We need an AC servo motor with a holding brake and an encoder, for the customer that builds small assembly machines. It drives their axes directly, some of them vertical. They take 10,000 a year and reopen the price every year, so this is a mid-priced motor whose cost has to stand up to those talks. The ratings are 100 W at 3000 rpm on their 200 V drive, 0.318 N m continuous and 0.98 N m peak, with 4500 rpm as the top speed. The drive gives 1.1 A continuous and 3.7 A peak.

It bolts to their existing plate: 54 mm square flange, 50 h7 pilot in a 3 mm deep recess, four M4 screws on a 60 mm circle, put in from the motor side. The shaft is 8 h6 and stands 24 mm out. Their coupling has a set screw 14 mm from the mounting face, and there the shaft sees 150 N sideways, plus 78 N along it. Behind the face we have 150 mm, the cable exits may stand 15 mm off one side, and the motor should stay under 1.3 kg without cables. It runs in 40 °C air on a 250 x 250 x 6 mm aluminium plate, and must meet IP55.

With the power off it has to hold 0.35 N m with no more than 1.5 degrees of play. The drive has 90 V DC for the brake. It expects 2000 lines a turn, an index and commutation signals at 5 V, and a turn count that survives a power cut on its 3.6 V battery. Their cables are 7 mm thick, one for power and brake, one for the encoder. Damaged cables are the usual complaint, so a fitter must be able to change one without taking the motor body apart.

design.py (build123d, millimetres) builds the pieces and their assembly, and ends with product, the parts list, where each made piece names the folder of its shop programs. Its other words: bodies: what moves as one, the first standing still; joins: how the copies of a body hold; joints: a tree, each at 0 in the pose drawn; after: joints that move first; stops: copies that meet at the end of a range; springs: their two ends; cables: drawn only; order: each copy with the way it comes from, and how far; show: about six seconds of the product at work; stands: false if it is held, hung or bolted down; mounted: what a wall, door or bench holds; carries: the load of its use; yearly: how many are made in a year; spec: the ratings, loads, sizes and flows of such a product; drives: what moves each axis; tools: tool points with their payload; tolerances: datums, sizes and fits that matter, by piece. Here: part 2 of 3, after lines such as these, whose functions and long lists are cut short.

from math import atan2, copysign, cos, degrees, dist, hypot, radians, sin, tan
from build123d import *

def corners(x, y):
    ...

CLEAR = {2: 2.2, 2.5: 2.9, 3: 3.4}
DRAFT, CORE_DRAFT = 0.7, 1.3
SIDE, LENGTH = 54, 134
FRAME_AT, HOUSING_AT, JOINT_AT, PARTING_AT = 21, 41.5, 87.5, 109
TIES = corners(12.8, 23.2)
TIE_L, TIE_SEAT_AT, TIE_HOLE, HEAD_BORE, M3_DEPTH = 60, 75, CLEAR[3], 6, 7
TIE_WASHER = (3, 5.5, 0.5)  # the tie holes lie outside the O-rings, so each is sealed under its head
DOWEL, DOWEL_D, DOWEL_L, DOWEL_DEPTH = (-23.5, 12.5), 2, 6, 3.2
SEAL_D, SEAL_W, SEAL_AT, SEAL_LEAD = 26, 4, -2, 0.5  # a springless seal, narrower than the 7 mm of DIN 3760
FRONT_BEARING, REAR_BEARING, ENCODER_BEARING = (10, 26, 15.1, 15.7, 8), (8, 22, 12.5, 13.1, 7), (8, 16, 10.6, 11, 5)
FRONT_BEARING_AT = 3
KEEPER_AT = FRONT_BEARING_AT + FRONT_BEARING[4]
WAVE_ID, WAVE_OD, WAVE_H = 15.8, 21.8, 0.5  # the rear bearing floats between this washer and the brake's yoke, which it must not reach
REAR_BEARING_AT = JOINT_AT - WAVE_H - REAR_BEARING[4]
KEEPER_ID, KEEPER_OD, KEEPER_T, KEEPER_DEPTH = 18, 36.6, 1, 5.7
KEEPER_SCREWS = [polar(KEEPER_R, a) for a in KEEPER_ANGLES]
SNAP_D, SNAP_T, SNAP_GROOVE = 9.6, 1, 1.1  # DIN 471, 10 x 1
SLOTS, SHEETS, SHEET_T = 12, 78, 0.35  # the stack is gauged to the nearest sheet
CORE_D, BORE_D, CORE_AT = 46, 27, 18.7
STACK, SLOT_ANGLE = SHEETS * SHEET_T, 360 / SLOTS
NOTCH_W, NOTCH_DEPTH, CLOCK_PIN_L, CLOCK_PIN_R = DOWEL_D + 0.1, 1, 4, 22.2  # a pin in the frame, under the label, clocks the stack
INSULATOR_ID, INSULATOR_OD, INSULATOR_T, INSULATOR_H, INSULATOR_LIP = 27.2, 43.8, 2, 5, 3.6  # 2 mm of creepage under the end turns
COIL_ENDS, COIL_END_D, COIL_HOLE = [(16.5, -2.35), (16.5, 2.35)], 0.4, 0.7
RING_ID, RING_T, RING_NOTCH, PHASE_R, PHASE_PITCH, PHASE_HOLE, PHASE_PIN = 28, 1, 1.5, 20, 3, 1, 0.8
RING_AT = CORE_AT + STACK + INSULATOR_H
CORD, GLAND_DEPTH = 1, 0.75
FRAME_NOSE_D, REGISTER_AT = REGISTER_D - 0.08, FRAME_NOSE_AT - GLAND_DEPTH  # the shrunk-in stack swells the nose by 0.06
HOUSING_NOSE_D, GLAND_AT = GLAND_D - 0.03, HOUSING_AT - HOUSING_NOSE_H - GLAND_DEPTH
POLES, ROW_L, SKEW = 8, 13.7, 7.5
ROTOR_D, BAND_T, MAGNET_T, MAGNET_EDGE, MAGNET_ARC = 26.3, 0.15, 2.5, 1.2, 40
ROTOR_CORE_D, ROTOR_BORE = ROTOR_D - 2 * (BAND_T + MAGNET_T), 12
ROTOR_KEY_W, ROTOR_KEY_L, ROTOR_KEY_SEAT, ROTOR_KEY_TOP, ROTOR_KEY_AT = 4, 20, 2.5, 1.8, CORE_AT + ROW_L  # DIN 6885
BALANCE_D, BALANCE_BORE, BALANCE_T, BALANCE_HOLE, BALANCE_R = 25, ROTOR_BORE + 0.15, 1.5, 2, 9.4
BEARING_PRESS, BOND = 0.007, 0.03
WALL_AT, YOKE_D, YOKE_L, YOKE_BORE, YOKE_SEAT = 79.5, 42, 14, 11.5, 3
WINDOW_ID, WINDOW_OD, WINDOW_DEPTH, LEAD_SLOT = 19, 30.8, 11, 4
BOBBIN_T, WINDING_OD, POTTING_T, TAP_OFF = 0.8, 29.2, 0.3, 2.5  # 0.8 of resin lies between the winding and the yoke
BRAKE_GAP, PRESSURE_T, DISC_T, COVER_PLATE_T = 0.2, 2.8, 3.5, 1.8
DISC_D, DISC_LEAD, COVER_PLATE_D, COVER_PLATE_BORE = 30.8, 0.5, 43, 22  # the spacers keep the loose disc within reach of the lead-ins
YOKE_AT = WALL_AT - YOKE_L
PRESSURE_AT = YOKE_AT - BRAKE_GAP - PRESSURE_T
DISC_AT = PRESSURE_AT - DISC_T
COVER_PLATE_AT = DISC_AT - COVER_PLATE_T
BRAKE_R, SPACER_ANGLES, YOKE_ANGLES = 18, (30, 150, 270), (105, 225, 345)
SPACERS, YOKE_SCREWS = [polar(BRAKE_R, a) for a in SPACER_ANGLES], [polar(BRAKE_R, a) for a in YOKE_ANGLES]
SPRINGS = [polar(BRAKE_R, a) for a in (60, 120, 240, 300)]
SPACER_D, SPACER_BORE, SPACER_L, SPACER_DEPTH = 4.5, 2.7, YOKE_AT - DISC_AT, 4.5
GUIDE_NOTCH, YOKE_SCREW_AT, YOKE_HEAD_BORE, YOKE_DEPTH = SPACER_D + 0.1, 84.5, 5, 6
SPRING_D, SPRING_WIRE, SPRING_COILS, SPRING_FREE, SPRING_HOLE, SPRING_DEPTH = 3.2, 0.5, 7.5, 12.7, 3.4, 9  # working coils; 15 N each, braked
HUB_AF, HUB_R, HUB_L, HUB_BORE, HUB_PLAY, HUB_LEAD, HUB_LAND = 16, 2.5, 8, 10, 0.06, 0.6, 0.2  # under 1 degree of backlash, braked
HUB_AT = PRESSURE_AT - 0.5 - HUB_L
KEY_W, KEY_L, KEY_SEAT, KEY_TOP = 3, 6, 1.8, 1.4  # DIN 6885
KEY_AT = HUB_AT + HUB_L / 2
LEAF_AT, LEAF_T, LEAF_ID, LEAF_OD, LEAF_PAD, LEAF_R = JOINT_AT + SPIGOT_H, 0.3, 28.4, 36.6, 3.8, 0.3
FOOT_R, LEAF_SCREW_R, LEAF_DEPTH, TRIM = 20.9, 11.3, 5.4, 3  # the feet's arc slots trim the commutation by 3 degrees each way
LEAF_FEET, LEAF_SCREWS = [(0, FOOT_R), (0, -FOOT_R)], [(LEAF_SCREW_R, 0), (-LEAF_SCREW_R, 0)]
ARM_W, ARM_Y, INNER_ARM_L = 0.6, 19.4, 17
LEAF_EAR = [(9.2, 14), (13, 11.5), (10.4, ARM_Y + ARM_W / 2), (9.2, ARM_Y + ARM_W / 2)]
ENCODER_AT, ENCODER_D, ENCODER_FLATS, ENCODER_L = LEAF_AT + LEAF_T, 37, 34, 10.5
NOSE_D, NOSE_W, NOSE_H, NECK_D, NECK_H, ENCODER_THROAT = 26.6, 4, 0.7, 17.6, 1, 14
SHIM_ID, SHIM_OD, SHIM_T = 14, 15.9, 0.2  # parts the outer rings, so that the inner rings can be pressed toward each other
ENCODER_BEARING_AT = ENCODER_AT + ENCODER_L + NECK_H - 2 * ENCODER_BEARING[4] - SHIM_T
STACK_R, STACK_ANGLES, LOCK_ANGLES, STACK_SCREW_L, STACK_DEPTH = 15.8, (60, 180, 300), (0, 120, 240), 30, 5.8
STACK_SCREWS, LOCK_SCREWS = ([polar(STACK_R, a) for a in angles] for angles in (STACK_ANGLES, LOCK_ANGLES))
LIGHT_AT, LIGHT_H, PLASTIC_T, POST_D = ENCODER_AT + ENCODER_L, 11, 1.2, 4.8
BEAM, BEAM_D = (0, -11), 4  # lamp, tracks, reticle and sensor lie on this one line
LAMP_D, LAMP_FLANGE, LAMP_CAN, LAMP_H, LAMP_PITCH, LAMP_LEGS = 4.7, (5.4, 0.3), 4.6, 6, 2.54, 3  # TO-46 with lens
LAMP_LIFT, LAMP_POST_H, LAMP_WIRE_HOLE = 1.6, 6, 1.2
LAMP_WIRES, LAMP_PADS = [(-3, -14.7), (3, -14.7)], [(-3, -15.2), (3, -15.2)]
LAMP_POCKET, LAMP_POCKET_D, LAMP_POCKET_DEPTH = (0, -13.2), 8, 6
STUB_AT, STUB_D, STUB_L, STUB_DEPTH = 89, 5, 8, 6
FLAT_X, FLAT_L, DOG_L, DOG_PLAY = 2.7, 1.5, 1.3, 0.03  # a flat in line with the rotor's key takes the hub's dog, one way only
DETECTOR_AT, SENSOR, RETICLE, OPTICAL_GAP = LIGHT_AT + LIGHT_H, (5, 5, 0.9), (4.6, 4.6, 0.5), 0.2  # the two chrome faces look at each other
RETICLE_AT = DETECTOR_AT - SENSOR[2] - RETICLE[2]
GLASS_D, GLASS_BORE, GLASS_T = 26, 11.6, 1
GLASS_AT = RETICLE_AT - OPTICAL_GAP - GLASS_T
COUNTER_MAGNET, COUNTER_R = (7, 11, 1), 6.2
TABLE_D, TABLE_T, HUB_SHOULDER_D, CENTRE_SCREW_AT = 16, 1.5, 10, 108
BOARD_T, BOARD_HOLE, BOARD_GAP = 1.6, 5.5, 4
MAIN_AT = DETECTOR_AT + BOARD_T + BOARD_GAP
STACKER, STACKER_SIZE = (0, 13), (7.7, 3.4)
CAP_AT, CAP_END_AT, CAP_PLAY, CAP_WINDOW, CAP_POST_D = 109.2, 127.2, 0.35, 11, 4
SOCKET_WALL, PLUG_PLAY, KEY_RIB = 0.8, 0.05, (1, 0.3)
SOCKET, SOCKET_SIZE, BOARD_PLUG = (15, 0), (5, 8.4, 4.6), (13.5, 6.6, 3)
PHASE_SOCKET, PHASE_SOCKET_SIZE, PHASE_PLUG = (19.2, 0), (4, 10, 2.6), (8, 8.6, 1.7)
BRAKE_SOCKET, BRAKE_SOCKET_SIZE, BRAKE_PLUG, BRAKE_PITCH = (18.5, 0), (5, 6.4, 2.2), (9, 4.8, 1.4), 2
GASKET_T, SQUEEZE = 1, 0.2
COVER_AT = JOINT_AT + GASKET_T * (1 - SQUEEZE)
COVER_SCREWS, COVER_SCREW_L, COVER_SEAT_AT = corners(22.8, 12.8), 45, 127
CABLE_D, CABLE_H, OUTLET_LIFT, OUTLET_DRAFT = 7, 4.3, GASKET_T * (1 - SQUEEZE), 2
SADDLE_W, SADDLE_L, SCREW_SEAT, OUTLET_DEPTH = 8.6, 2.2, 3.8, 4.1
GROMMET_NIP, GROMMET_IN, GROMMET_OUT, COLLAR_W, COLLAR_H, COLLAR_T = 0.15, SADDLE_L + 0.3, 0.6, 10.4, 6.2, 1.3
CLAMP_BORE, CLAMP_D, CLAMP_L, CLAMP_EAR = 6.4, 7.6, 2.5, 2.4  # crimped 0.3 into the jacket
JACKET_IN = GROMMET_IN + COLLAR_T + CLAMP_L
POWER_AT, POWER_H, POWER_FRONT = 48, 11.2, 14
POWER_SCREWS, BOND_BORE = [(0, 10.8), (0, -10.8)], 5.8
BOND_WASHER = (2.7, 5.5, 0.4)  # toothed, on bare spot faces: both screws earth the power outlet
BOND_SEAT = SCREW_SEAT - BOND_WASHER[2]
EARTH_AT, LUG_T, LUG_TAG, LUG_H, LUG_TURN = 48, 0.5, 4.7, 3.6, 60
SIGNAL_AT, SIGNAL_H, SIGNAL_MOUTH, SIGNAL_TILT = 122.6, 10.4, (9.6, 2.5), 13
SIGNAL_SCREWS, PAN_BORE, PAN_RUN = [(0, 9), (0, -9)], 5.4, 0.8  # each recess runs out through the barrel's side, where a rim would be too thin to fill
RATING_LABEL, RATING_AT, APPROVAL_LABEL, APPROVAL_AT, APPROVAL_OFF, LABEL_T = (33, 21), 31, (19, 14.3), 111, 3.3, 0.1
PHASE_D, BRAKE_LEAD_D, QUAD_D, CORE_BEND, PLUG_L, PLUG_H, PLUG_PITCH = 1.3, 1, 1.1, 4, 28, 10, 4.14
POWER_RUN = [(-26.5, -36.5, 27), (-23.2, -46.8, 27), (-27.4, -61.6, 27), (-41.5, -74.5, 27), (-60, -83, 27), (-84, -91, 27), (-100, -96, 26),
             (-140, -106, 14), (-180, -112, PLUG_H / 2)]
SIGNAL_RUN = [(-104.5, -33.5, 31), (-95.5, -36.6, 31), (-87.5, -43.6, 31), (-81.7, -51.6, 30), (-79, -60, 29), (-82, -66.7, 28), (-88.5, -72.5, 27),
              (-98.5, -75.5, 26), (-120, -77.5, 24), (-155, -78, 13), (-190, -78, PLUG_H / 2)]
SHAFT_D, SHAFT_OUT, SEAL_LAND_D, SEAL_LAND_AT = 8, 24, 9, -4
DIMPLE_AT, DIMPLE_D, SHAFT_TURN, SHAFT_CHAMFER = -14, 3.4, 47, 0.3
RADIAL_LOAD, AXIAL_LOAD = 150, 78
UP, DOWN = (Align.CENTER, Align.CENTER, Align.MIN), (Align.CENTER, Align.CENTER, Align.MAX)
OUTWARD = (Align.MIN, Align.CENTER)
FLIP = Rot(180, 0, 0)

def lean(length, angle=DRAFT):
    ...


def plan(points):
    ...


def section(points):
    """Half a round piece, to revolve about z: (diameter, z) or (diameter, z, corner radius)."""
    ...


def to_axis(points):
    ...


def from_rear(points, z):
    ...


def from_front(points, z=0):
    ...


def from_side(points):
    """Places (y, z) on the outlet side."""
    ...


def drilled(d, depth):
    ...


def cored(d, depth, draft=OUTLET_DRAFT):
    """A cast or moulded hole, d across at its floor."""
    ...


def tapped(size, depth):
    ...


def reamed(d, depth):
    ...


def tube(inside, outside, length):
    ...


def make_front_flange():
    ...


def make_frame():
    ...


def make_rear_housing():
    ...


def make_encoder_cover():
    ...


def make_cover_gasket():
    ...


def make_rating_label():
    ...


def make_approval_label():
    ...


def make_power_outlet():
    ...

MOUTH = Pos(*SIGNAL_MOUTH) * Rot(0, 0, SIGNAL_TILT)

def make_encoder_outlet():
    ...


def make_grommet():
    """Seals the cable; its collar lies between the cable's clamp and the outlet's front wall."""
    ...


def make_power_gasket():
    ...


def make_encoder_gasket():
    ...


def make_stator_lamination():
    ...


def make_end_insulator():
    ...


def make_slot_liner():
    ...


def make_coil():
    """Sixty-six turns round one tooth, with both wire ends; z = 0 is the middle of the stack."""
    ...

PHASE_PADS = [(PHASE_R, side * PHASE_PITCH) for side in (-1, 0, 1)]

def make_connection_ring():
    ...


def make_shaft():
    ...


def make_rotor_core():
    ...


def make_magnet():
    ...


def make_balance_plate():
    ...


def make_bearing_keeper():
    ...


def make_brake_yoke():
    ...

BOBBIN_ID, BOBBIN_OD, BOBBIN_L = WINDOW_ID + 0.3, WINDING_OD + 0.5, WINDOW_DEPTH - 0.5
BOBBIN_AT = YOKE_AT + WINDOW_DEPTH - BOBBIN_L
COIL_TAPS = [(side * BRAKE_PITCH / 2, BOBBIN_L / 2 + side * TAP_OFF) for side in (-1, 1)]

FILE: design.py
WINDING = [(BOBBIN_OD, BOBBIN_T), (BOBBIN_ID + 2, BOBBIN_T + 0.1, 0.4), (BOBBIN_ID + 2, BOBBIN_L - BOBBIN_T - 0.1, 0.4), (BOBBIN_OD, BOBBIN_L - BOBBIN_T)]


def make_brake_bobbin():
    with BuildPart() as p:
        revolve(section([(BOBBIN_ID + 0.25, 0), (BOBBIN_OD, 0), *WINDING, (BOBBIN_OD, BOBBIN_L), (BOBBIN_ID, BOBBIN_L)]), Axis.Z)
    return p.part


def make_brake_coil():
    with BuildPart() as p:
        revolve(section(WINDING), Axis.Z)
        Cylinder(WINDING_OD / 2, BOBBIN_L, align=UP, mode=Mode.INTERSECT)
    return p.part


def make_brake_potting():
    """Resin fills the yoke's window round the winding and its two leads, and shuts it under the pole faces."""
    front, back = BOBBIN_T, BOBBIN_L - BOBBIN_T
    with BuildPart() as p:
        revolve(section([(WINDOW_ID, -POTTING_T), (WINDOW_OD, -POTTING_T), (WINDOW_OD, BOBBIN_L), (BOBBIN_OD, BOBBIN_L), (BOBBIN_OD, back),
                         (WINDING_OD, back), (WINDING_OD, front), (BOBBIN_OD, front), (BOBBIN_OD, 0), (WINDOW_ID, 0)]), Axis.Z)
        with from_side(COIL_TAPS):
            drilled(BRAKE_LEAD_D, SIDE / 2)
    return p.part


def brake_plate(inside, outside, thickness, notches):
    with BuildPart() as p:
        with BuildSketch():
            Circle(outside / 2)
            Circle(inside / 2, mode=Mode.SUBTRACT)
            for width, angles in notches:
                with Locations(*[Rot(0, 0, a) * Pos(BRAKE_R + 3, 0) for a in angles]):
                    SlotCenterToCenter(6, width, mode=Mode.SUBTRACT)
        extrude(amount=thickness)
    return p.part


def make_pressure_plate():
    return brake_plate(YOKE_BORE, YOKE_D, PRESSURE_T, [(GUIDE_NOTCH, SPACER_ANGLES), (LEAD_SLOT, [0])])


def make_brake_end_plate():
    with BuildPart() as p:
        add(brake_plate(COVER_PLATE_BORE, COVER_PLATE_D, COVER_PLATE_T, [(LEAD_SLOT, [0])]))
        with Locations(*SPACERS):
            Hole(SPACER_BORE / 2)
    return p.part


def make_friction_disc(stock=0):
    """After moulding both faces are turned, as its thickness sets the brake's gap, and the square is broached."""
    with BuildPart() as p:
        with BuildSketch(Plane.XY.offset(DISC_T / 2)):
            Circle(DISC_D / 2)
        extrude(amount=DISC_T / 2 + stock, both=True, taper=1.5)
        mouth, throat = -stock, DISC_LEAD + stock / 2
        for z, depth in ((mouth, mouth), (throat, throat), (DISC_T - throat, throat), (DISC_T - mouth, mouth)):
            grow = HUB_PLAY / 2 + DISC_LEAD - depth
            with BuildSketch(Plane.XY.offset(z)):
                RectangleRounded(HUB_AF + 2 * grow, HUB_AF + 2 * grow, HUB_R + grow)
        loft(ruled=True, mode=Mode.SUBTRACT)
    return p.part


def make_brake_hub(bore=HUB_BORE):
    with BuildPart() as p:
        with BuildSketch():
            RectangleRounded(HUB_AF, HUB_AF, HUB_R)
        extrude(amount=HUB_L - HUB_LEAD)
        with BuildSketch(Plane.XY.offset(HUB_L - HUB_LEAD)):
            RectangleRounded(HUB_AF - 2 * HUB_LAND, HUB_AF - 2 * HUB_LAND, HUB_R - HUB_LAND)
        extrude(amount=HUB_LEAD, taper=45)
        with BuildSketch():
            Circle(bore / 2)
            Rectangle(HUB_BORE / 2 + KEY_TOP, KEY_W, align=OUTWARD)
        extrude(amount=HUB_L, mode=Mode.SUBTRACT)
    return p.part


def make_brake_spacer():
    return tube(SPACER_BORE, SPACER_D, SPACER_L)


def make_brake_spring():
    return tube(SPRING_D - 2 * SPRING_WIRE, SPRING_D, SPRING_DEPTH + BRAKE_GAP)


# ---------------------------------------------------------------- encoder

BODY_END, BODY_FLOOR, ENCODER_SEAT = ENCODER_L + NECK_H, ENCODER_BEARING_AT - ENCODER_AT, ENCODER_BEARING[1] + BOND
ENCODER_TURN = [(NECK_D - 0.6, BODY_END), (NECK_D, BODY_END - 0.3), (NECK_D, ENCODER_L), (ENCODER_D - 0.6, ENCODER_L), (ENCODER_D, ENCODER_L - 0.3)]
ENCODER_NOSE = [(NOSE_D, 0), (NOSE_D, NOSE_H), (ENCODER_D - 0.6, NOSE_H), (ENCODER_D, NOSE_H + 0.3)]
ENCODER_BORE = [(ENCODER_SEAT + 0.6, BODY_END), (ENCODER_SEAT, BODY_END - 0.3), (ENCODER_SEAT, BODY_FLOOR),
                (ENCODER_THROAT, BODY_FLOOR), (ENCODER_THROAT, 0)]
TABLE_Z, SLEEVE_D = GLASS_AT - STUB_AT, ENCODER_BEARING[0] - BOND
MAGNET_Z, MAGNET_SEAT_D = TABLE_Z + GLASS_T, COUNTER_MAGNET[0] - 0.1
HUB_END, HUB_SHOULDER_Z, HUB_SEAT_Z = MAGNET_Z + COUNTER_MAGNET[2], ENCODER_AT + BODY_END - STUB_AT, CENTRE_SCREW_AT - STUB_AT
HUB_TURN = [(SLEEVE_D - 0.6, -DOG_L), (SLEEVE_D, 0.3 - DOG_L), (SLEEVE_D, HUB_SHOULDER_Z), (HUB_SHOULDER_D, HUB_SHOULDER_Z),
            (HUB_SHOULDER_D, TABLE_Z - TABLE_T), (TABLE_D, TABLE_Z - TABLE_T)]
HUB_TABLE = [(MAGNET_SEAT_D - 0.6, HUB_END), (MAGNET_SEAT_D, HUB_END - 0.3), (MAGNET_SEAT_D, MAGNET_Z),
             (GLASS_BORE - 0.7, MAGNET_Z), (GLASS_BORE - 0.1, MAGNET_Z - 0.3), (GLASS_BORE - 0.1, TABLE_Z), (TABLE_D, TABLE_Z)]


def make_encoder_body():
    with BuildPart() as p:
        revolve(section([*ENCODER_TURN, *reversed(ENCODER_NOSE), *reversed(ENCODER_BORE)]), Axis.Z)
        with GridLocations(0, NOSE_W + NOSE_D, 1, 2):
            Box(ENCODER_D, NOSE_D, NOSE_H, align=UP, mode=Mode.SUBTRACT)  # leaves two pads for the mount
        with from_front(LEAF_SCREWS):
            tapped(2, LEAF_DEPTH)
        with from_rear(STACK_SCREWS + LOCK_SCREWS, ENCODER_L):
            tapped(2, STACK_DEPTH)
        with from_rear([LAMP_POCKET], ENCODER_L):
            drilled(LAMP_POCKET_D, LAMP_POCKET_DEPTH)
    return p.part


def make_encoder_hub():
    with BuildPart() as p:
        revolve(to_axis([*HUB_TURN, *reversed(HUB_TABLE)]), Axis.Z)
        with Locations((FLAT_X + DOG_PLAY, 0)):
            Box(TABLE_D, TABLE_D, DOG_L, align=(Align.MAX, Align.CENTER, Align.MAX), mode=Mode.SUBTRACT)  # leaves the dog
        with from_front([(0, 0)]):
            reamed(STUB_D, STUB_L + 0.5)
            drilled(CLEAR[2.5], HUB_END)
        with from_rear([(0, 0)], HUB_END):
            drilled(STUB_D, HUB_END - HUB_SEAT_Z)
    return p.part


def make_encoder_mount():
    """A flat cross spring. Thin arms along x carry its ring and thin arms along y the encoder: it gives to run-out and end float, not to turning."""
    slots = [CenterArc((0, 0), FOOT_R, angle - TRIM, 2 * TRIM) for angle in (90, 270)]
    ears = [plan([(sx * x, sy * y) for x, y in LEAF_EAR][::sx * sy]) for sx, sy in corners(1, 1)]
    with BuildSketch() as opening:
        Circle(LEAF_ID / 2)
        Rectangle(LEAF_OD, INNER_ARM_L, mode=Mode.INTERSECT)
    with BuildPart() as p:
        with BuildSketch() as s:
            Circle(LEAF_OD / 2)
            add(opening.sketch, mode=Mode.SUBTRACT)
            add(ears)
            with GridLocations(0, 2 * ARM_Y, 1, 2):
                Rectangle(2 * LEAF_EAR[0][0], ARM_W)
            with Locations(*LEAF_SCREWS):
                Rectangle(ARM_W, INNER_ARM_L + 1)
                Circle(LEAF_PAD / 2)
            for arc in slots:
                SlotArc(arc, LEAF_PAD)
            fillet([v for v in s.vertices() if abs(v.X) > LEAF_PAD / 2 + 0.3 and 1 < abs(v.Y) < FOOT_R - 0.5], LEAF_R)
            for arc in slots:
                SlotArc(arc, CLEAR[2], mode=Mode.SUBTRACT)
            with Locations(*LEAF_SCREWS):
                Circle(CLEAR[2] / 2, mode=Mode.SUBTRACT)
        extrude(amount=LEAF_T)
    return p.part


def encoder_outline(z=0, grow=0):
    """Round, with two flats that let a driver reach the mount's feet."""
    with BuildSketch(Plane.XY.offset(z)) as s:
        Circle(ENCODER_D / 2 + grow)
        Rectangle(SIDE, ENCODER_FLATS + 2 * grow, mode=Mode.INTERSECT)
    return s.sketch


def make_light_ring():
    """Holds the lamp, carries the detector board and shuts the disc in."""
    with BuildPart() as p:
        loft([encoder_outline(), encoder_outline(LIGHT_H, -lean(LIGHT_H))])
        loft([encoder_outline(PLASTIC_T, -PLASTIC_T - 2 * lean(LIGHT_H)), encoder_outline(LIGHT_H, -PLASTIC_T - lean(LIGHT_H))], mode=Mode.SUBTRACT)
        with BuildSketch():
            with PolarLocations(STACK_R, len(STACK_ANGLES + LOCK_ANGLES)):
                Circle(POST_D / 2)
                Rectangle(2, POST_D, align=OUTWARD)
        extrude(amount=LIGHT_H, taper=DRAFT)
        with Locations(BEAM):
            Cone(LAMP_D / 2 + PLASTIC_T + 0.3, LAMP_D / 2 + PLASTIC_T, LAMP_POST_H, align=UP)
        with from_front([(0, 0)]):
            cored(NECK_D + 0.15, PLASTIC_T)
        with from_front([BEAM]):
            cored(LAMP_FLANGE[0] + 0.15, LAMP_LIFT + LAMP_FLANGE[1])
            cored(LAMP_D + 0.05, LAMP_POST_H, DRAFT)
        with from_front(LAMP_WIRES):
            cored(LAMP_WIRE_HOLE, PLASTIC_T)
        with from_front(STACK_SCREWS + LOCK_SCREWS):
            cored(CLEAR[2], LIGHT_H, DRAFT)
    return p.part


def make_detector_board():
    with BuildPart() as p:
        add(make_main_board())
        with Locations(*LOCK_SCREWS):
            Hole(CLEAR[2] / 2)
        with Locations(*LAMP_PADS):
            Hole(COIL_HOLE / 2)
    return p.part


def make_main_board():
    with BuildPart() as p:
        extrude(encoder_outline(), BOARD_T)
        Hole(BOARD_HOLE / 2)
        with Locations(*STACK_SCREWS):
            Hole(CLEAR[2] / 2)
    return p.part


CAP_L, CAP_POST = CAP_END_AT - CAP_AT, CAP_END_AT - MAIN_AT - BOARD_T


def cap_window():
    """Lets the plug in."""
    with BuildPart() as p:
        with BuildSketch(Plane.XY.offset(CAP_L - CAP_POST)):
            with Locations(SOCKET):
                Rectangle(CAP_WINDOW, CAP_WINDOW, align=OUTWARD)
        extrude(amount=CAP_POST, taper=-3)
    return p.part


def make_encoder_cap():
    with BuildPart() as p:
        loft([encoder_outline(0, CAP_PLAY + PLASTIC_T), encoder_outline(CAP_L, CAP_PLAY + PLASTIC_T - lean(CAP_L))])
        loft([encoder_outline(0, CAP_PLAY), encoder_outline(CAP_L - PLASTIC_T, CAP_PLAY - lean(CAP_L - PLASTIC_T))], mode=Mode.SUBTRACT)
        with from_rear(STACK_SCREWS, CAP_L):
            Cone(CAP_POST_D / 2, CAP_POST_D / 2 + lean(CAP_POST), CAP_POST, align=DOWN)
            cored(CLEAR[2], CAP_POST, DRAFT)
        with from_rear([(0, 0)], CAP_L):
            cored(BOARD_HOLE, PLASTIC_T)
        add(cap_window(), mode=Mode.SUBTRACT)
    return p.part


# ---------------------------------------------------------------- bought parts

HEADS = {("ISO4762", 2): (3.8, 2, 1.5), ("ISO4762", 2.5): (4.5, 2.5, 2), ("ISO4762", 3): (5.5, 3, 2.5),
         ("ISO7380", 2.5): (4.7, 1.4, 1.5), ("ISO7045", 2): (4, 1.6, 1.9), ("ISO7045", 2.5): (5, 2.1, 2.6), ("ISO7045", 3): (5.6, 2.4, 3)}


def make_screw(standard, size, length):
    d, height, drive = HEADS[standard, size]
    with BuildPart() as p:
        Cylinder(d / 2, height, align=UP)
        fillet(p.edges().sort_by(Axis.Z)[-1], height * (0.1 if standard == "ISO4762" else 0.55))
        Cylinder(size / 2, length, align=DOWN)
        chamfer(p.edges().sort_by(Axis.Z)[0], 0.12 * size)
        with BuildSketch(Plane.XY.offset(height)):
            if standard == "ISO7045":
                Rectangle(drive, drive / 4)
                Rectangle(drive / 4, drive)
            else:
                RegularPolygon(drive / 2, 6, major_radius=False)
        extrude(amount=-0.55 * height, mode=Mode.SUBTRACT)
    return p.part


def make_inner_ring(bearing):
    return tube(bearing[0], bearing[2], bearing[4])


def make_outer_ring(bearing):
    return tube(bearing[3], bearing[1], bearing[4])


def make_shaft_seal():
    lip = SEAL_LAND_D
    with BuildPart() as p:
        revolve(section([(lip + 0.6, 0), (SEAL_D + 0.2, 0), (SEAL_D + 0.2, SEAL_W), (SEAL_D - 3, SEAL_W), (SEAL_D - 3, 1.2), (lip + 3.4, 1.2),
                         (lip + 3.4, 2.3), (lip + 0.6, 2.3), (lip - 0.2, 1.9), (lip - 0.2, 1.3), (lip + 0.6, 0.6)]), Axis.Z)
    return p.part


def make_o_ring():
    with BuildPart() as p:
        Torus((CORE_D + CORD) / 2, CORD / 2)
    return p.part


def make_snap_ring():
    with BuildPart() as p:
        add(tube(SNAP_D, SNAP_D + 3.6, SNAP_T))
        with Locations((SNAP_D / 2 + 1.4, 0)):
            with GridLocations(0, 3.8, 1, 2):
                Cylinder(1.5, SNAP_T, align=UP)
                Hole(0.75)
            Box(6, 1, 2 * SNAP_T, mode=Mode.SUBTRACT)
    return p.part


def make_key(length, width):
    with BuildPart() as p:
        with BuildSketch(Plane.YZ):
            SlotOverall(length, width, rotation=90)
        extrude(amount=width)
    return p.part


def make_dowel(length):
    with BuildPart() as p:
        Cylinder(DOWEL_D / 2, length, align=UP)
        chamfer(p.edges().filter_by(GeomType.CIRCLE), 0.2)
    return p.part


def make_sealing_washer():
    return tube(*TIE_WASHER)


def make_wave_washer():
    """The ring that its waves fill"""
    return tube(WAVE_ID, WAVE_OD, WAVE_H)


def make_bearing_shim():
    return tube(SHIM_ID, SHIM_OD, SHIM_T)


def make_retaining_band():
    return tube(ROTOR_D - 2 * BAND_T, ROTOR_D, 2 * ROW_L)


def make_code_disc():
    return tube(GLASS_BORE, GLASS_D, GLASS_T)


def make_board_spacer():
    return tube(CLEAR[2], CAP_POST_D, BOARD_GAP)


def make_counter_magnet():
    return tube(*COUNTER_MAGNET)


def make_cable_clamp():
    """Drawn as crimped; the cable runs along x."""
    with BuildPart() as p:
        with BuildSketch(Plane.YZ):
            Circle(CLAMP_D / 2)
            RectangleRounded(COLLAR_W, CLAMP_EAR, 0.6)
            Circle(CLAMP_BORE / 2, mode=Mode.SUBTRACT)
        extrude(amount=CLAMP_L)
    return p.part


def make_bonding_washer():
    return tube(*BOND_WASHER)


def make_toothed_washer():
    return tube(3.2, 6, LUG_T)


def make_earth_lug():
    with BuildPart() as p:
        add(make_toothed_washer())
        with Locations((LUG_TAG, 0)):
            Box(LUG_TAG / 2, 2, LUG_T, align=(Align.MAX, Align.CENTER, Align.MIN))
            Cylinder(1.1, LUG_H, align=UP)
    return p.part


def make_lamp():
    with BuildPart() as p:
        revolve(to_axis([(LAMP_FLANGE[0], 0), LAMP_FLANGE, (LAMP_D, LAMP_FLANGE[1]), (LAMP_D, LAMP_CAN), (BEAM_D, LAMP_CAN), (BEAM_D, LAMP_H, 1.3)]), Axis.Z)
        with GridLocations(LAMP_PITCH, 0, 2, 1):
            Box(0.5, 0.5, LAMP_LEGS, align=DOWN)
    return p.part


def block(length, width, height):
    with BuildPart() as p:
        Box(length, width, height, align=UP)
    return p.part


def make_plug(size, play=0):
    """A crimp housing with a keying rib along one edge; its face is at x = 0."""
    length, width, height = size
    with BuildPart() as p:
        with BuildSketch(Plane.YZ):
            Rectangle(width + 2 * play, height)
            with Locations((width / 2, height / 2 - KEY_RIB[0] / 2)):
                Rectangle(2 * (KEY_RIB[1] + play), KEY_RIB[0])
        extrude(amount=length)
    return p.part


def plug_seat(size):
    """Where a plug's face lies in a socket of that size."""
    return Pos(SOCKET_WALL - size[0] / 2, 0, size[2] / 2)


def make_socket(size, plug):
    room = plug_seat(size) * make_plug(plug, PLUG_PLAY)
    with BuildPart() as p:
        Box(*size, align=UP)
        add(room, mode=Mode.SUBTRACT)
    return p.part


def make_phase_socket():
    with BuildPart() as p:
        add(make_socket(PHASE_SOCKET_SIZE, PHASE_PLUG))
        with Locations(*[(x - PHASE_SOCKET[0], y) for x, y in PHASE_PADS]):
            Cylinder(PHASE_PIN / 2, RING_T, align=DOWN)
    return p.part


def make_brake_socket():
    """Its foot sits in the end plate's notch and takes the coil's leads."""
    with BuildPart() as p:
        add(make_socket(BRAKE_SOCKET_SIZE, BRAKE_PLUG))
        with Locations((LEAD_SLOT / 8, 0)):
            Box(BRAKE_SOCKET_SIZE[0] / 2, LEAD_SLOT - 0.2, COVER_PLATE_T, align=DOWN)
    return p.part


def make_cable_plug(columns, rows):
    """A keyed and latched crimp housing with a back shell; the cable enters at x = 0."""
    with BuildPart() as p:
        with BuildSketch(Plane.YZ):
            RectangleRounded(CABLE_D + 2, CABLE_D + 2, 3)
        with BuildSketch(Plane.YZ.offset(-8)) as housing:
            RectangleRounded(columns * PLUG_PITCH + 1.6, PLUG_H, 0.8)
        loft()
        extrude(housing.sketch, 8 - PLUG_L)
        with Locations((6 - PLUG_L, 0, PLUG_H / 2)):
            Box(10, 3.4, 2, align=UP)
        with BuildSketch(Plane.YZ.offset(-PLUG_L)):
            with GridLocations(PLUG_PITCH, PLUG_PITCH, columns, rows):
                Rectangle(3.2, 3.2)
        extrude(amount=9, mode=Mode.SUBTRACT)
    return p.part


# ---------------------------------------------------------------- assembly

MOTOR = Plane((0, 0, SIDE / 2), x_dir=(0, -1, 0), z_dir=(-1, 0, 0)).location


def at(station, point=(0, 0), turn=0):
    return MOTOR * Rot(0, 0, turn) * Pos(*point, station)


def on_side(station, lift=0):
    return Pos(-station, -SIDE / 2 - lift, SIDE / 2) * Rot(90, 0, 0)


POWER, SIGNAL = on_side(POWER_AT, OUTLET_LIFT), on_side(SIGNAL_AT, OUTLET_LIFT)
MOUTHS = POWER * Pos(POWER_FRONT, 0), SIGNAL * MOUTH
UNDER_OUTLET = Pos(0, 0, -(OUTLET_LIFT + GASKET_T) / 2)
ROWS = [(CORE_AT, SHAFT_TURN - SKEW / 2), (CORE_AT + ROW_L, SHAFT_TURN + SKEW / 2)]
SOCKETS = at(MAIN_AT + BOARD_T, SOCKET), at(RING_AT + RING_T, PHASE_SOCKET), at(COVER_PLATE_AT, BRAKE_SOCKET) * FLIP
PLUGS = [place * plug_seat(size) for place, size in zip(SOCKETS, (SOCKET_SIZE, PHASE_SOCKET_SIZE, BRAKE_SOCKET_SIZE))]
LUG = on_side(EARTH_AT, LUG_T) * Rot(0, 0, LUG_TURN)
ENCODER_BEARINGS_AT = [ENCODER_BEARING_AT + k * (ENCODER_BEARING[4] + SHIM_T) for k in range(2)]
# The earth screw and the power outlet's screws are locked by their toothed washers, all others by medium thread lock
SCREWS = {"Tie screw": ("ISO4762", 3, TIE_L), "Cover screw": ("ISO4762", 3, COVER_SCREW_L), "Keeper screw": ("ISO7380", 2.5, 6),
          "Brake screw": ("ISO7380", 2.5, 12), "Yoke screw": ("ISO4762", 2.5, 10), "Centre screw": ("ISO4762", 2.5, 16),
          "Mount screw": ("ISO4762", 2, 5), "Stack screw": ("ISO4762", 2, STACK_SCREW_L), "Lock screw": ("ISO4762", 2, 16),
          "Outlet screw": ("ISO7045", 2.5, 8), "Earth screw": ("ISO7045", 3, 5)}

if __name__ == "__main__":
    screw = {name: make_screw(*sizes) for name, sizes in SCREWS.items()}
    lamination, liner, insulator, coil = make_stator_lamination(), make_slot_liner(), make_end_insulator(), make_coil()
    core, magnet, balance_plate, keeper = make_rotor_core(), make_magnet(), make_balance_plate(), make_bearing_keeper()
    spacer, spring, grommet, o_ring, dowel = make_brake_spacer(), make_brake_spring(), make_grommet(), make_o_ring(), make_dowel(DOWEL_L)
    assembly = Compound(children=[
        at(0) * make_front_flange(),  # Front flange-1
        at(FRAME_AT) * make_frame(),  # Frame-1
        at(HOUSING_AT) * make_rear_housing(),  # Rear housing-1
        at((JOINT_AT + COVER_AT - GASKET_T) / 2) * make_cover_gasket(),  # Cover gasket-1
        at(COVER_AT) * make_encoder_cover(),  # Encoder cover-1
        *[at(s) * o_ring for s in (REGISTER_AT + GLAND_DEPTH / 2, GLAND_AT + GLAND_DEPTH / 2)],  # O-ring
        *[at(s - DOWEL_L / 2, DOWEL) * dowel for s in (FRAME_AT, HOUSING_AT)],  # Dowel
        at(RATING_AT, (0, CLOCK_PIN_R)) * Rot(-90, 0, 0) * make_dowel(CLOCK_PIN_L),  # Clocking pin-1
        *[at(TIE_SEAT_AT, p) * make_sealing_washer() for p in TIES],  # Sealing washer
        *[at(TIE_SEAT_AT + TIE_WASHER[2], p) * screw["Tie screw"] for p in TIES],  # Tie screw
        *[at(COVER_SEAT_AT, p) * screw["Cover screw"] for p in COVER_SCREWS],  # Cover screw
        Pos(-RATING_AT, 0, SIDE) * make_rating_label(),  # Rating label-1
        Pos(-APPROVAL_AT, APPROVAL_OFF, SIDE) * make_approval_label(),  # Approval label-1

        *[at(CORE_AT + k * SHEET_T) * lamination for k in range(SHEETS)],  # Stator lamination
        *[at(CORE_AT - INSULATOR_T, turn=(k + 0.5) * SLOT_ANGLE) * liner for k in range(SLOTS)],  # Slot liner
        at(CORE_AT) * FLIP * insulator,  # End insulator-1
        at(CORE_AT + STACK) * insulator,  # End insulator-2
        *[at(CORE_AT + STACK / 2, turn=k * SLOT_ANGLE) * coil for k in range(SLOTS)],  # Stator coil
        at(RING_AT) * make_connection_ring(),  # Connection ring-1
        SOCKETS[1] * make_phase_socket(),  # Phase socket-1
        PLUGS[1] * make_plug(PHASE_PLUG),  # Phase plug-1

        at(0, turn=SHAFT_TURN) * make_shaft(),  # Shaft-1
        at(ROTOR_KEY_AT, (ROTOR_BORE / 2 - ROTOR_KEY_SEAT, 0), SHAFT_TURN) * make_key(ROTOR_KEY_L, ROTOR_KEY_W),  # Rotor key-1
        at(ROTOR_KEY_AT, turn=SHAFT_TURN) * FLIP * core,  # Rotor core-1
        at(ROTOR_KEY_AT, turn=SHAFT_TURN) * core,  # Rotor core-2
        *[at(s, turn=a + k * 360 / POLES) * magnet for s, a in ROWS for k in range(POLES)],  # Rotor magnet
        at(CORE_AT) * make_retaining_band(),  # Retaining band-1
        *[at(s) * balance_plate for s in (CORE_AT - BALANCE_T, CORE_AT + 2 * ROW_L)],  # Balance plate
        at(SEAL_AT) * make_shaft_seal(),  # Shaft seal-1
        at(FRONT_BEARING_AT - SNAP_T) * make_snap_ring(),  # Snap ring-1
        at(FRONT_BEARING_AT) * make_inner_ring(FRONT_BEARING),  # Front bearing inner-1
        at(FRONT_BEARING_AT) * make_outer_ring(FRONT_BEARING),  # Front bearing outer-1
        at(REAR_BEARING_AT) * make_inner_ring(REAR_BEARING),  # Rear bearing inner-1
        at(REAR_BEARING_AT) * make_outer_ring(REAR_BEARING),  # Rear bearing outer-1
        at(JOINT_AT - WAVE_H) * make_wave_washer(),  # Wave washer-1
        *[at(s) * keeper for s in (KEEPER_AT, JOINT_AT)],  # Bearing keeper
        *[at(s + KEEPER_T, p) * screw["Keeper screw"] for s in (KEEPER_AT, JOINT_AT) for p in KEEPER_SCREWS],  # Keeper screw

        at(KEY_AT, (HUB_BORE / 2 - KEY_SEAT, 0), SHAFT_TURN) * make_key(KEY_L, KEY_W),  # Key-1
        at(HUB_AT, turn=SHAFT_TURN) * make_brake_hub(),  # Brake hub-1
        at(DISC_AT, turn=SHAFT_TURN) * make_friction_disc(),  # Friction disc-1
        at(YOKE_AT) * make_brake_yoke(),  # Brake yoke-1
        at(BOBBIN_AT) * make_brake_bobbin(),  # Brake bobbin-1
        at(BOBBIN_AT) * make_brake_coil(),  # Brake coil-1
        at(BOBBIN_AT) * make_brake_potting(),  # Brake potting-1
        SOCKETS[2] * make_brake_socket(),  # Brake socket-1
        PLUGS[2] * make_plug(BRAKE_PLUG),  # Brake plug-1
        at(PRESSURE_AT) * make_pressure_plate(),  # Pressure plate-1
        at(COVER_PLATE_AT) * make_brake_end_plate(),  # Brake end plate-1
        *[at(DISC_AT, p) * spacer for p in SPACERS],  # Brake spacer
        *[at(YOKE_AT - BRAKE_GAP, p) * spring for p in SPRINGS],  # Brake spring
        *[at(COVER_PLATE_AT, p) * FLIP * screw["Brake screw"] for p in SPACERS],  # Brake screw
        *[at(YOKE_SCREW_AT, p) * screw["Yoke screw"] for p in YOKE_SCREWS],  # Yoke screw

        at(LEAF_AT) * make_encoder_mount(),  # Encoder mount-1
        at(ENCODER_AT) * make_encoder_body(),  # Encoder body-1
        *[at(s) * make_inner_ring(ENCODER_BEARING) for s in ENCODER_BEARINGS_AT],  # Encoder bearing inner
        *[at(s) * make_outer_ring(ENCODER_BEARING) for s in ENCODER_BEARINGS_AT],  # Encoder bearing outer
        at(ENCODER_BEARING_AT + ENCODER_BEARING[4]) * make_bearing_shim(),  # Bearing shim-1
        at(STUB_AT, turn=SHAFT_TURN) * make_encoder_hub(),  # Encoder hub-1
        at(GLASS_AT) * make_code_disc(),  # Code disc-1
        at(GLASS_AT + GLASS_T) * make_counter_magnet(),  # Counter magnet-1
        at(CENTRE_SCREW_AT) * screw["Centre screw"],  # Centre screw-1
        at(LIGHT_AT) * make_light_ring(),  # Light ring-1
        at(LIGHT_AT + LAMP_LIFT, BEAM) * make_lamp(),  # Infrared LED-1
        at(RETICLE_AT, BEAM) * block(*RETICLE),  # Reticle-1
        at(DETECTOR_AT - SENSOR[2], BEAM) * block(*SENSOR),  # Photo sensor-1
        at(DETECTOR_AT) * make_detector_board(),  # Detector board-1
        *[at(DETECTOR_AT + BOARD_T, p) * screw["Lock screw"] for p in LOCK_SCREWS],  # Lock screw
        at(DETECTOR_AT + BOARD_T, STACKER) * block(*STACKER_SIZE, BOARD_GAP),  # Board connector-1
        *[at(DETECTOR_AT + BOARD_T, p) * make_board_spacer() for p in STACK_SCREWS],  # Board spacer
        at(MAIN_AT) * make_main_board(),  # Main board-1
        SOCKETS[0] * make_socket(SOCKET_SIZE, BOARD_PLUG),  # Board socket-1
        PLUGS[0] * make_plug(BOARD_PLUG),  # Board plug-1
        at(CAP_AT) * make_encoder_cap(),  # Encoder cap-1
        *[at(CAP_END_AT, p) * screw["Stack screw"] for p in STACK_SCREWS],  # Stack screw
        *[at(LEAF_AT, p) * FLIP * screw["Mount screw"] for p in LEAF_SCREWS],  # Mount screw
        *[at(ENCODER_AT, p) * screw["Mount screw"] for p in LEAF_FEET],  # Mount screw

        POWER * make_power_outlet(),  # Power outlet-1
        SIGNAL * make_encoder_outlet(),  # Encoder outlet-1
        POWER * UNDER_OUTLET * make_power_gasket(),  # Power gasket-1
        SIGNAL * UNDER_OUTLET * make_encoder_gasket(),  # Encoder gasket-1
        *[mouth * Pos(-GROMMET_IN, 0) * grommet for mouth in MOUTHS],  # Grommet
        *[mouth * Pos(-JACKET_IN, 0, CABLE_H) * make_cable_clamp() for mouth in MOUTHS],  # Cable clamp
        *[POWER * Pos(*p, BOND_SEAT) * make_bonding_washer() for p in POWER_SCREWS],  # Bonding washer
        *[POWER * Pos(*p, SCREW_SEAT) * screw["Outlet screw"] for p in POWER_SCREWS],  # Outlet screw
        *[SIGNAL * Pos(*p, SCREW_SEAT) * screw["Outlet screw"] for p in SIGNAL_SCREWS],  # Outlet screw
        on_side(EARTH_AT) * make_toothed_washer(),  # Toothed washer-1
        LUG * make_earth_lug(),  # Earth lug-1
        on_side(EARTH_AT, 2 * LUG_T) * screw["Earth screw"],  # Earth screw-1
        Pos(POWER_RUN[-1]) * make_cable_plug(3, 2),  # Power plug-1
        Pos(SIGNAL_RUN[-1]) * make_cable_plug(7, 2),  # Encoder plug-1
    ])


# ---------------------------------------------------------------- product

def copies(name, count, first=1):
    return [f"{name}-{k}" for k in range(first, first + count)]


def made(name, material, finish, **more):
    return {name: {"folder": name.lower().replace(" ", "_"), "material": material, "finish": finish, **more}}


def bought(name, what, material=None, finish=None, grams=None, **more):
    return {name: {key: value for key, value in dict(bought=what, material=material, finish=finish, grams=grams, **more).items() if value}}


def spot(frame, *point):
    return [round(v, 3) for v in (frame * Pos(*point)).position]


def heading(frame, *direction):
    return [round(v, 4) for v in ((frame * Pos(*direction)).position - frame.position).normalized()]


def via(frame, point, direction):
    return ["stator", spot(frame, *point), heading(frame, *direction)]


def lying(start, points):
    """A free run from a grommet to a plug; the cable heads from each point's neighbour to the next."""
    ends = [start[-1][1], *points]
    return [*start, *(via(Pos(), p, Vector(b) - Vector(a)) for a, p, b in zip(ends, points, points[1:])), via(Pos(), points[-1], REAR)]


def cable(d, finish, through):
    return {"d": d, "finish": finish, "through": through}


def in_jacket(jacket, y, z):
    """A core's way from the plug to the jacket's end; y and z place it in the cable's section."""
    up = Vector(ABOVE)
    return [via(Pos(), Vector(p) + up * y + Vector(way).cross(up) * z, -Vector(way)) for _, p, way in reversed(jacket)]


def power_lead(d, colour, y, z, plug, size, contact):
    """A core of the power cable: over the earth screw and down through the window to its contact in a plug."""
    x, contact_y, floor = spot(POWER.inverse() * plug, size[0], contact, 0)
    bend = [((x + CORE_BEND, contact_y, CABLE_H + z), (-1, 0, 0)), ((x, contact_y, CABLE_H + z - CORE_BEND), (0, 0, -1)), ((x, contact_y, floor), (0, 0, -1))]
    return cable(d, f"{colour} plastic", [*in_jacket(POWER_JACKET, y, z), *(via(POWER, *p) for p in bend)])


def earth_lead():
    """It lies in a loop under the outlet's roof, so that it is the last core to be pulled tight."""
    x, y, top = spot(POWER.inverse() * LUG, LUG_TAG, 0, LUG_H)
    turn, high = x - CORE_BEND, top + CORE_BEND
    loop = [((turn, y - 2 * CORE_BEND, high), (-1, 0, 0)), ((turn - CORE_BEND, y - CORE_BEND, high), (0, 1, 0)), ((turn, y, high), (1, 0, 0)), ((x, y, top), (0, 0, -1))]
    return cable(PHASE_D, "green plastic", [*in_jacket(POWER_JACKET, 0, 2), *(via(POWER, *p) for p in loop)])


def brake_lead(y, z):
    """The coil's start and finish are soldered and taped to their leads at opposite ends of the bobbin, under the resin."""
    x, end = BRAKE_SOCKET[0], BOBBIN_AT + z
    return cable(BRAKE_LEAD_D, "yellow plastic", [
        via(MOTOR, (x, y, DISC_AT), (0, 0, 1)), via(MOTOR, (x, y, end - (x - WINDOW_OD / 2)), (0, 0, 1)),
        via(MOTOR, (WINDOW_OD / 2, y, end), (-1, 0, 0)), via(MOTOR, (WINDING_OD / 2, y, end), (-1, 0, 0))])


def encoder_lead(side):
    """A twisted quad, from the jacket's end straight down into the plug."""
    y = side * (QUAD_D + 0.2)
    return cable(QUAD_D, "grey plastic", [*in_jacket(SIGNAL_JACKET, y, 0), *(via(PLUGS[0], (BOARD_PLUG[0] + x, y, 0), (-1, 0, 0)) for x in (1, 0))])


def lamp_lead(side):
    leg, hole, legs = Vector(side * LAMP_PITCH / 2, BEAM[1]), Vector(LAMP_WIRES[side > 0]), LIGHT_AT + LAMP_LIFT - LAMP_LEGS
    middle = (leg + hole) / 2
    return cable(0.5, "red plastic" if side > 0 else "black plastic", [
        via(MOTOR, (leg.X, leg.Y, legs), (0, 0, -1)), via(MOTOR, (middle.X, middle.Y, legs - (hole - leg).length / 2), hole - leg),
        via(MOTOR, (hole.X, hole.Y, legs), (0, 0, 1)), via(MOTOR, (hole.X, hole.Y, LIGHT_AT + 3), (0, 0, 1)),
        via(MOTOR, (*LAMP_PADS[side > 0], DETECTOR_AT), (0, 0, 1))])


def put(names, way=None, travel=None, **more):
    return {"put": [names] if isinstance(names, str) else names, **({"from": way, "travel": travel} if way else {}), **more}


FRONT, REAR, OUTLET_SIDE, ABOVE = [1, 0, 0], [-1, 0, 0], [0, -1, 0], [0, 0, 1]
KEY_SIDE = heading(at(0, turn=SHAFT_TURN), 1, 0, 0)
POWER_JACKET, SIGNAL_JACKET = (lying([via(mouth, (x, 0, CABLE_H), (1, 0, 0)) for x in (-JACKET_IN, GROMMET_OUT)], run)
                               for mouth, run in zip(MOUTHS, (POWER_RUN, SIGNAL_RUN)))
BLACK = "#1b1a1d paint"  # the mounting face, pilot and seats are masked and stay bare
sheets, liners, coils, magnets = copies("Stator lamination", SHEETS), copies("Slot liner", SLOTS), copies("Stator coil", SLOTS), copies("Rotor magnet", 2 * POLES)
framed = [name for k, name in enumerate(sheets) if CORE_AT + k * SHEET_T < GLAND_AT - 0.8]

product = {
    "name": "AC servo motor, 100 W, 54 mm flange, with brake and encoder",
    "yearly": 10000,
    "pieces": {
        **made("Front flange", "aluminium A380", BLACK),
        **made("Frame", "aluminium 6063-T6", BLACK),
        **made("Rear housing", "aluminium A380", BLACK),
        **made("Encoder cover", "aluminium A380", BLACK),
        **made("Power outlet", "zinc", BLACK),
        **made("Encoder outlet", "zinc", BLACK),
        **made("Cover gasket", "rubber NBR", "black rubber"),
        **made("Power gasket", "rubber NBR", "black rubber"),
        **made("Encoder gasket", "rubber NBR", "black rubber"),
        **made("Grommet", "rubber NBR", "black rubber"),
        **made("Rating label", "PET", "#dcc6ad plastic"),
        **made("Approval label", "PET", "#c4b696 plastic"),
        **made("Stator lamination", "electrical steel M270-35A", "steel"),  # insulated on both sides by its bonding varnish
        **made("Slot liner", "PET", "white plastic"),
        **made("End insulator", "PPS-GF40", "#e6e0cf plastic"),
        **made("Connection ring", "FR4", "green plastic"),
        **made("Shaft", "steel C45", "steel"),
        **made("Rotor core", "sintered steel", "steel"),
        **made("Balance plate", "brass C260", "brass"),
        **made("Bearing keeper", "steel DC01", "zinc steel"),
        **made("Brake hub", "sintered steel", "steel"),
        **made("Friction disc", "bakelite", "#6b4a2f plastic"),
        **made("Brake yoke", "sintered steel", "blackened steel"),
        **made("Brake bobbin", "PPS-GF40", "#e6e0cf plastic"),
        **made("Pressure plate", "steel DC01", "steel"),
        **made("Brake end plate", "steel DC01", "steel"),
        **made("Brake spacer", "free-cutting steel 11SMnPb30", "steel"),
        **made("Brake spring", "spring steel", "steel"),
        **made("Encoder mount", "stainless spring steel 301", "stainless steel"),
        **made("Encoder body", "aluminium 6061-T6", "aluminium"),
        **made("Encoder hub", "stainless steel 303", "stainless steel"),
        **made("Light ring", "PBT-GF30 V0", "black plastic"),
        **made("Encoder cap", "PBT-GF30 V0", "dark grey plastic"),
        **made("Detector board", "FR4", "green plastic"),
        **made("Main board", "FR4", "green plastic"),
        **bought("Stator coil", "enamelled copper wire 0.3 mm, grade 2, class F, 66 turns, 1.1 A", "copper", "copper", 3.2),
        **bought("Brake coil", "enamelled copper wire 0.085 mm, class F, 3300 turns, 90 V 10 W", "copper", "copper", 13),
        **bought("Brake potting", "epoxy potting resin, class F", "epoxy", "black plastic", 1.2),
        **bought("Rotor magnet", "NdFeB arc magnet N45SH 13.7 x 8 x 2.5", "neodymium", "nickel", 1.7),
        **bought("Retaining band", "glass banding tape 0.15 thick, resin-impregnated", "glass fibre tape", "#d9c98f plastic", 0.6),
        **bought("Front bearing inner", "BEARING 6000"), **bought("Front bearing outer", "BEARING 6000"),
        **bought("Rear bearing inner", "BEARING 608"), **bought("Rear bearing outer", "BEARING 608"),
        **bought("Encoder bearing inner", "BEARING 688"), **bought("Encoder bearing outer", "BEARING 688"),
        **bought("Bearing shim", "precision shim ring 14 x 15.9 x 0.2, for a bearing's outer ring", "stainless steel 304", "stainless steel", 0.07),
        **bought("Shaft seal", "rotary shaft lip seal 9 x 26 x 4, NBR", "rubber NBR", "black rubber", 3),
        **bought("O-ring", "ORING 46x1", "rubber NBR"),
        **bought("Sealing washer", "soft copper sealing washer 3 x 5.5 x 0.5, captive on its screw", "copper", "copper", 0.07),
        **bought("Snap ring", "circlip DIN 471 10 x 1", "spring steel", "blackened steel", 0.4, flexible=True),
        **bought("Wave washer", "wave spring washer 15.8 x 21.8 x 0.2, 1.4 free, 34 N at 0.5", "spring steel", "blackened steel", 0.3, flexible=True),
        **bought("Key", "parallel key DIN 6885 A 3 x 3 x 6", "steel C45", "steel", 0.4),
        **bought("Rotor key", "parallel key DIN 6885 A 4 x 4 x 20", "steel C45", "steel", 2.4),
        **bought("Dowel", "ISO2338 2x6"), **bought("Clocking pin", "ISO2338 2x4"),
        **bought("Code disc", "glass code disc 26 x 11.6 x 1, 2000 lines, index and three commutation tracks", "glass", "clear", 1.1),
        **bought("Reticle", "chrome-on-glass reticle 4.6 x 4.6 x 0.5, to match the code disc", "glass", "clear", 0.03),
        **bought("Photo sensor", "six-channel photodiode array with comparators, optical QFN32 5 x 5, 5 V", "epoxy", "black plastic", 0.06),
        **bought("Infrared LED", "point-source infrared LED, TO-46 with collimating lens, 4 mm beam within 1 degree, 850 nm, 1.5 V 0.03 W", "steel", "nickel", 0.3),
        **bought("Counter magnet", "NdFeB ring magnet N35SH 11 x 7 x 1, magnetised across", "neodymium", "nickel", 0.4),
        **bought("Board connector", "board-to-board connector, 2 x 6 at 1.27, mated 4 high, 125 C", "LCP", "black plastic", 0.3),
        **bought("Board spacer", "surface-mount spacer 2.2 x 4 x 4, tinned", "brass C360", "tin", 0.3),
        **bought("Board socket", "right-angle board connector, 2 x 6 at 1.0, keyed, 125 C", "LCP", "#e6e0cf plastic", 0.2),
        **bought("Board plug", "connector plug with grip and crimped contacts, 2 x 6 at 1.0, keyed, 125 C", "PBT-GF30 V0", "white plastic", 0.3),
        **bought("Phase socket", "right-angle board connector, 3-way at 3.0, keyed, 250 V 5 A, 150 C", "LCP", "#e6e0cf plastic", 0.2),
        **bought("Phase plug", "connector plug with crimped contacts, 3-way at 3.0, keyed, 250 V 5 A, 150 C", "LCP", "white plastic", 0.2),
        **bought("Brake socket", "panel connector socket with solder terminals, 2-way at 2.0, keyed, 250 V 1 A, 150 C", "LCP", "#e6e0cf plastic", 0.1),
        **bought("Brake plug", "connector plug with crimped contacts, 2-way at 2.0, keyed, 250 V 1 A, 150 C", "LCP", "white plastic", 0.1),
        **bought("Cable clamp", "two-ear crimp cable clamp for a 7 mm cable", "stainless steel 304", "stainless steel", 0.4),
        **bought("Earth lug", "earth crimp lug M3, angled, tinned", "copper", "tin", 0.2),
        **bought("Bonding washer", "toothed lock washer DIN 6798 A 2.7, captive on its screw", "spring steel", "blackened steel", 0.05),
        **bought("Toothed washer", "toothed lock washer DIN 6798 A 3.2", "spring steel", "zinc steel", 0.1),
        **bought("Power plug", "cable plug, 6-way, keyed, 4.14 pitch, 250 V 5 A", "PA6", "white plastic", 5),
        **bought("Encoder plug", "cable plug, 14-way, keyed, 4.14 pitch, 5 V DC supply and signals", "PA6", "white plastic", 9),
        **{name: {"bought": f"{standard} M{size}x{length}"} for name, (standard, size, length) in SCREWS.items()},
        **bought("Outlet screw", "{} M{}x{}".format(*SCREWS["Outlet screw"]), finish="blackened steel"),
    },
    "bodies": {
        "stator": [],
        "rotor": ["Shaft-1", *copies("Rotor core", 2), *magnets, "Retaining band-1", *copies("Balance plate", 2), "Snap ring-1", "Front bearing inner-1",
                  "Rear bearing inner-1", "Rotor key-1", "Key-1", "Brake hub-1", "Friction disc-1", "Encoder hub-1", *copies("Encoder bearing inner", 2),
                  "Code disc-1", "Counter magnet-1", "Centre screw-1"],
        "armature": ["Pressure plate-1"],
    },
    "joins": [
        *[[a, b, "glue"] for a, b in zip(sheets, sheets[1:])],  # bonding varnish
        *[[name, "Frame-1", "press"] for name in framed],  # shrunk in
        ["End insulator-1", sheets[0], "glue"], ["End insulator-2", sheets[-1], "glue"],  # dipping varnish
        *[[liner, coil, "glue"] for liner, coil in zip(liners, coils)],
        *[[name, "End insulator-2", "glue"] for name in coils],
        *[[name, "Connection ring-1", "solder"] for name in coils],
        *[[name, "Frame-1", "press"] for name in (*copies("Dowel", 2), "Clocking pin-1")],
        ["Shaft seal-1", "Front flange-1", "press"],
        ["Rating label-1", "Frame-1", "glue"], ["Approval label-1", "Encoder cover-1", "glue"],
        *[[name, "Shaft-1", "press"] for name in ("Front bearing inner-1", "Rear bearing inner-1")],
        *[[name, "Shaft-1", "glue"] for name in (*copies("Rotor core", 2), "Brake hub-1")],  # retaining compound holds them endwise; the keys carry the torque
        ["Centre screw-1", "Shaft-1", "glue"],  # thread lock, which a key undoes
        ["Power gasket-1", "Rear housing-1", "glue"],  # self-adhesive, because it bridges the frame's joint
        *[[f"Balance plate-{k}", f"Rotor core-{k}", "glue"] for k in (1, 2)],
        *[[name, f"Rotor core-{k // POLES + 1}", "glue"] for k, name in enumerate(magnets)],
        *[["Retaining band-1", name, "glue"] for name in magnets],
        ["Snap ring-1", "Shaft-1", "snap"],
        ["Brake coil-1", "Brake bobbin-1", "linked"], ["Brake bobbin-1", "Brake yoke-1", "glue"], ["Brake potting-1", "Brake yoke-1", "glue"],
        ["Brake socket-1", "Brake end plate-1", "glue"], ["Phase socket-1", "Connection ring-1", "solder"],
        *[[name, "Encoder body-1", "glue"] for name in copies("Encoder bearing outer", 2)],  # retaining compound
        *[[name, "Encoder hub-1", "glue"] for name in copies("Encoder bearing inner", 2)],  # cures with 10 N on the front ring, against the hub's shoulder
        *[[name, "Encoder hub-1", "glue"] for name in ("Code disc-1", "Counter magnet-1")],
        ["Infrared LED-1", "Light ring-1", "glue"], ["Reticle-1", "Photo sensor-1", "glue"],
        *[[name, "Detector board-1", "solder"] for name in ("Photo sensor-1", "Board connector-1")],
        *[[name, "Main board-1", "solder"] for name in ("Board socket-1", *copies("Board spacer", 3))],
        *[[f"{name} plug-1", f"{name} socket-1", "press"] for name in ("Board", "Phase", "Brake")],  # friction locks, pulled by hand
    ],
    "joints": [
        {"name": "brake", "type": "slide", "on": "stator", "moves": "armature", "at": spot(MOTOR, 0, 0, PRESSURE_AT), "axis": REAR, "range": [0, BRAKE_GAP]},
        {"name": "shaft", "type": "hinge", "on": "stator", "moves": "rotor", "at": spot(MOTOR, 0, 0, 0), "axis": FRONT, "after": {"brake": BRAKE_GAP}},
    ],
    "stops": [{"joint": "brake", "at": 0, "between": ["Pressure plate-1", "Friction disc-1"]},
              {"joint": "brake", "at": BRAKE_GAP, "between": ["Pressure plate-1", "Brake yoke-1"]}],
    "springs": [{"copy": f"Brake spring-{k + 1}", "from": ["stator", spot(MOTOR, *p, YOKE_AT + SPRING_DEPTH)], "to": ["armature", spot(MOTOR, *p, YOKE_AT - BRAKE_GAP)]}
                for k, p in enumerate(SPRINGS)],
    # The rating holds at 40 C on an aluminium plate of 250 x 250 x 6: the 35 W lost then warm the housing to about 70 C and the winding to 95 C
    "drives": [{"joint": "shaft", "by": ["Stator coil-1", "Rotor magnet-1"], "rated": 0.318, "peak": 0.98, "speed": 27000, "brake": True}],  # 4500 rpm at most
    "tools": [{"on": "Shaft-1", "at": spot(MOTOR, 0, 0, DIMPLE_AT), "payload_kg": round(RADIAL_LOAD / 9.81, 1)}],
    # Rails, all from the external drive, which also holds the fuses, the overload trip, the stop circuit, the brake's relay and its suppressor:
    #   200 V three-phase PWM, 1.1 A (3.7 A peak): power plug, red, white and black 0.5 mm2 cores, phase plug, connection ring, twelve coils in star
    #   earth: power plug, green 0.5 mm2 core, lug on a screw of its own in bare metal; the power outlet by its screws and toothed washers
    #   90 V DC, 0.11 A: power plug, two yellow cores, brake plug, two leads, brake coil
    #   5 V DC, 0.15 A: encoder plug, three screened quads, board plug, main board (position outputs P, Q, R and serial S), detector board, by two leads the lamp
    #   3.6 V battery, 15 uA: the same way to the controller and the two magnetic latches that count turns; all else is dead without the 5 V
    "cables": [
        cable(CABLE_D, "black rubber", POWER_JACKET), cable(CABLE_D, "black rubber", SIGNAL_JACKET), earth_lead(),
        *[power_lead(PHASE_D, colour, 1.5 * side, -0.5, PLUGS[1], PHASE_PLUG, PHASE_PITCH * side) for side, colour in ((-1, "red"), (0, "white"), (1, "black"))],
        *[power_lead(BRAKE_LEAD_D, "yellow", 0.6 * side, 0.8, PLUGS[2], BRAKE_PLUG, -BRAKE_PITCH / 2 * side) for side in (-1, 1)],
        *[brake_lead(*tap) for tap in COIL_TAPS],
        encoder_lead(-1), encoder_lead(0), encoder_lead(1),
        lamp_lead(-1), lamp_lead(1),
    ],
    "order": [
        {"group": "ring", "steps": [put("Connection ring-1"), put("Phase socket-1", REAR, 10)]},
        {"group": "wound core", "steps": [
            put(sheets[0]), *[put(name, REAR, 5) for name in sheets[1:]], put(liners, REAR, 35), put("End insulator-1", FRONT, 10), put("End insulator-2", REAR, 10),
            put(coils, in_place="wound"), put("@ring", REAR, 10)]},
        {"group": "framed stator", "steps": [
            put("Frame-1"), put("Clocking pin-1", ABOVE, 10), put("@wound core", REAR, 40), put("Dowel-1", FRONT, 15), put(["Dowel-2", "O-ring-2"], REAR, 25)]},
        {"group": "rotor", "steps": [
            put("Shaft-1"), put("Balance plate-1", REAR, 90), put("Rotor key-1", KEY_SIDE, 20), put("Rotor core-1", REAR, 90), put(magnets[:POLES], REAR, 90),
            put("Rotor core-2", REAR, 80), put(magnets[POLES:], REAR, 80),
            put("Balance plate-2", REAR, 60), put("Retaining band-1", in_place="wound"), put("Key-1", KEY_SIDE, 20), put("Brake hub-1", REAR, 50)]},
        {"group": "brake magnet", "steps": [put("Brake bobbin-1"), put("Brake coil-1", in_place="wound")]},
        # A dummy hub centres the disc and sets its flats while the springs are drawn up
        {"group": "brake", "steps": [
            put("Brake yoke-1"), put("@brake magnet", FRONT, 20), put("Brake potting-1", in_place="poured"),
            put(copies("Brake spring", 4), FRONT, 15), put(copies("Brake spacer", 3), FRONT, 15), put("Pressure plate-1", FRONT, 15), put("Friction disc-1", FRONT, 15),
            put("Brake end plate-1", FRONT, 15), put(copies("Brake screw", 3), FRONT, 20), put("Brake socket-1", FRONT, 15)]},
        {"group": "rear end", "steps": [put("Rear housing-1"), put("@brake", FRONT, 45), put(copies("Yoke screw", 3), REAR, 20)]},
        # The disc is centred under a microscope; its index and the magnet's north lie over the hub's dog
        {"group": "disc hub", "steps": [put("Encoder hub-1"), put("Code disc-1", REAR, 10), put("Counter magnet-1", REAR, 10)]},
        {"group": "light", "steps": [put("Light ring-1"), put("Infrared LED-1", FRONT, 12)]},
        {"group": "detector", "steps": [put("Detector board-1"), put("Board connector-1", REAR, 10), put("Photo sensor-1", FRONT, 10), put("Reticle-1", FRONT, 10)]},
        {"group": "main board", "steps": [put("Main board-1"), put("Board socket-1", REAR, 10), put(copies("Board spacer", 3), FRONT, 10)]},
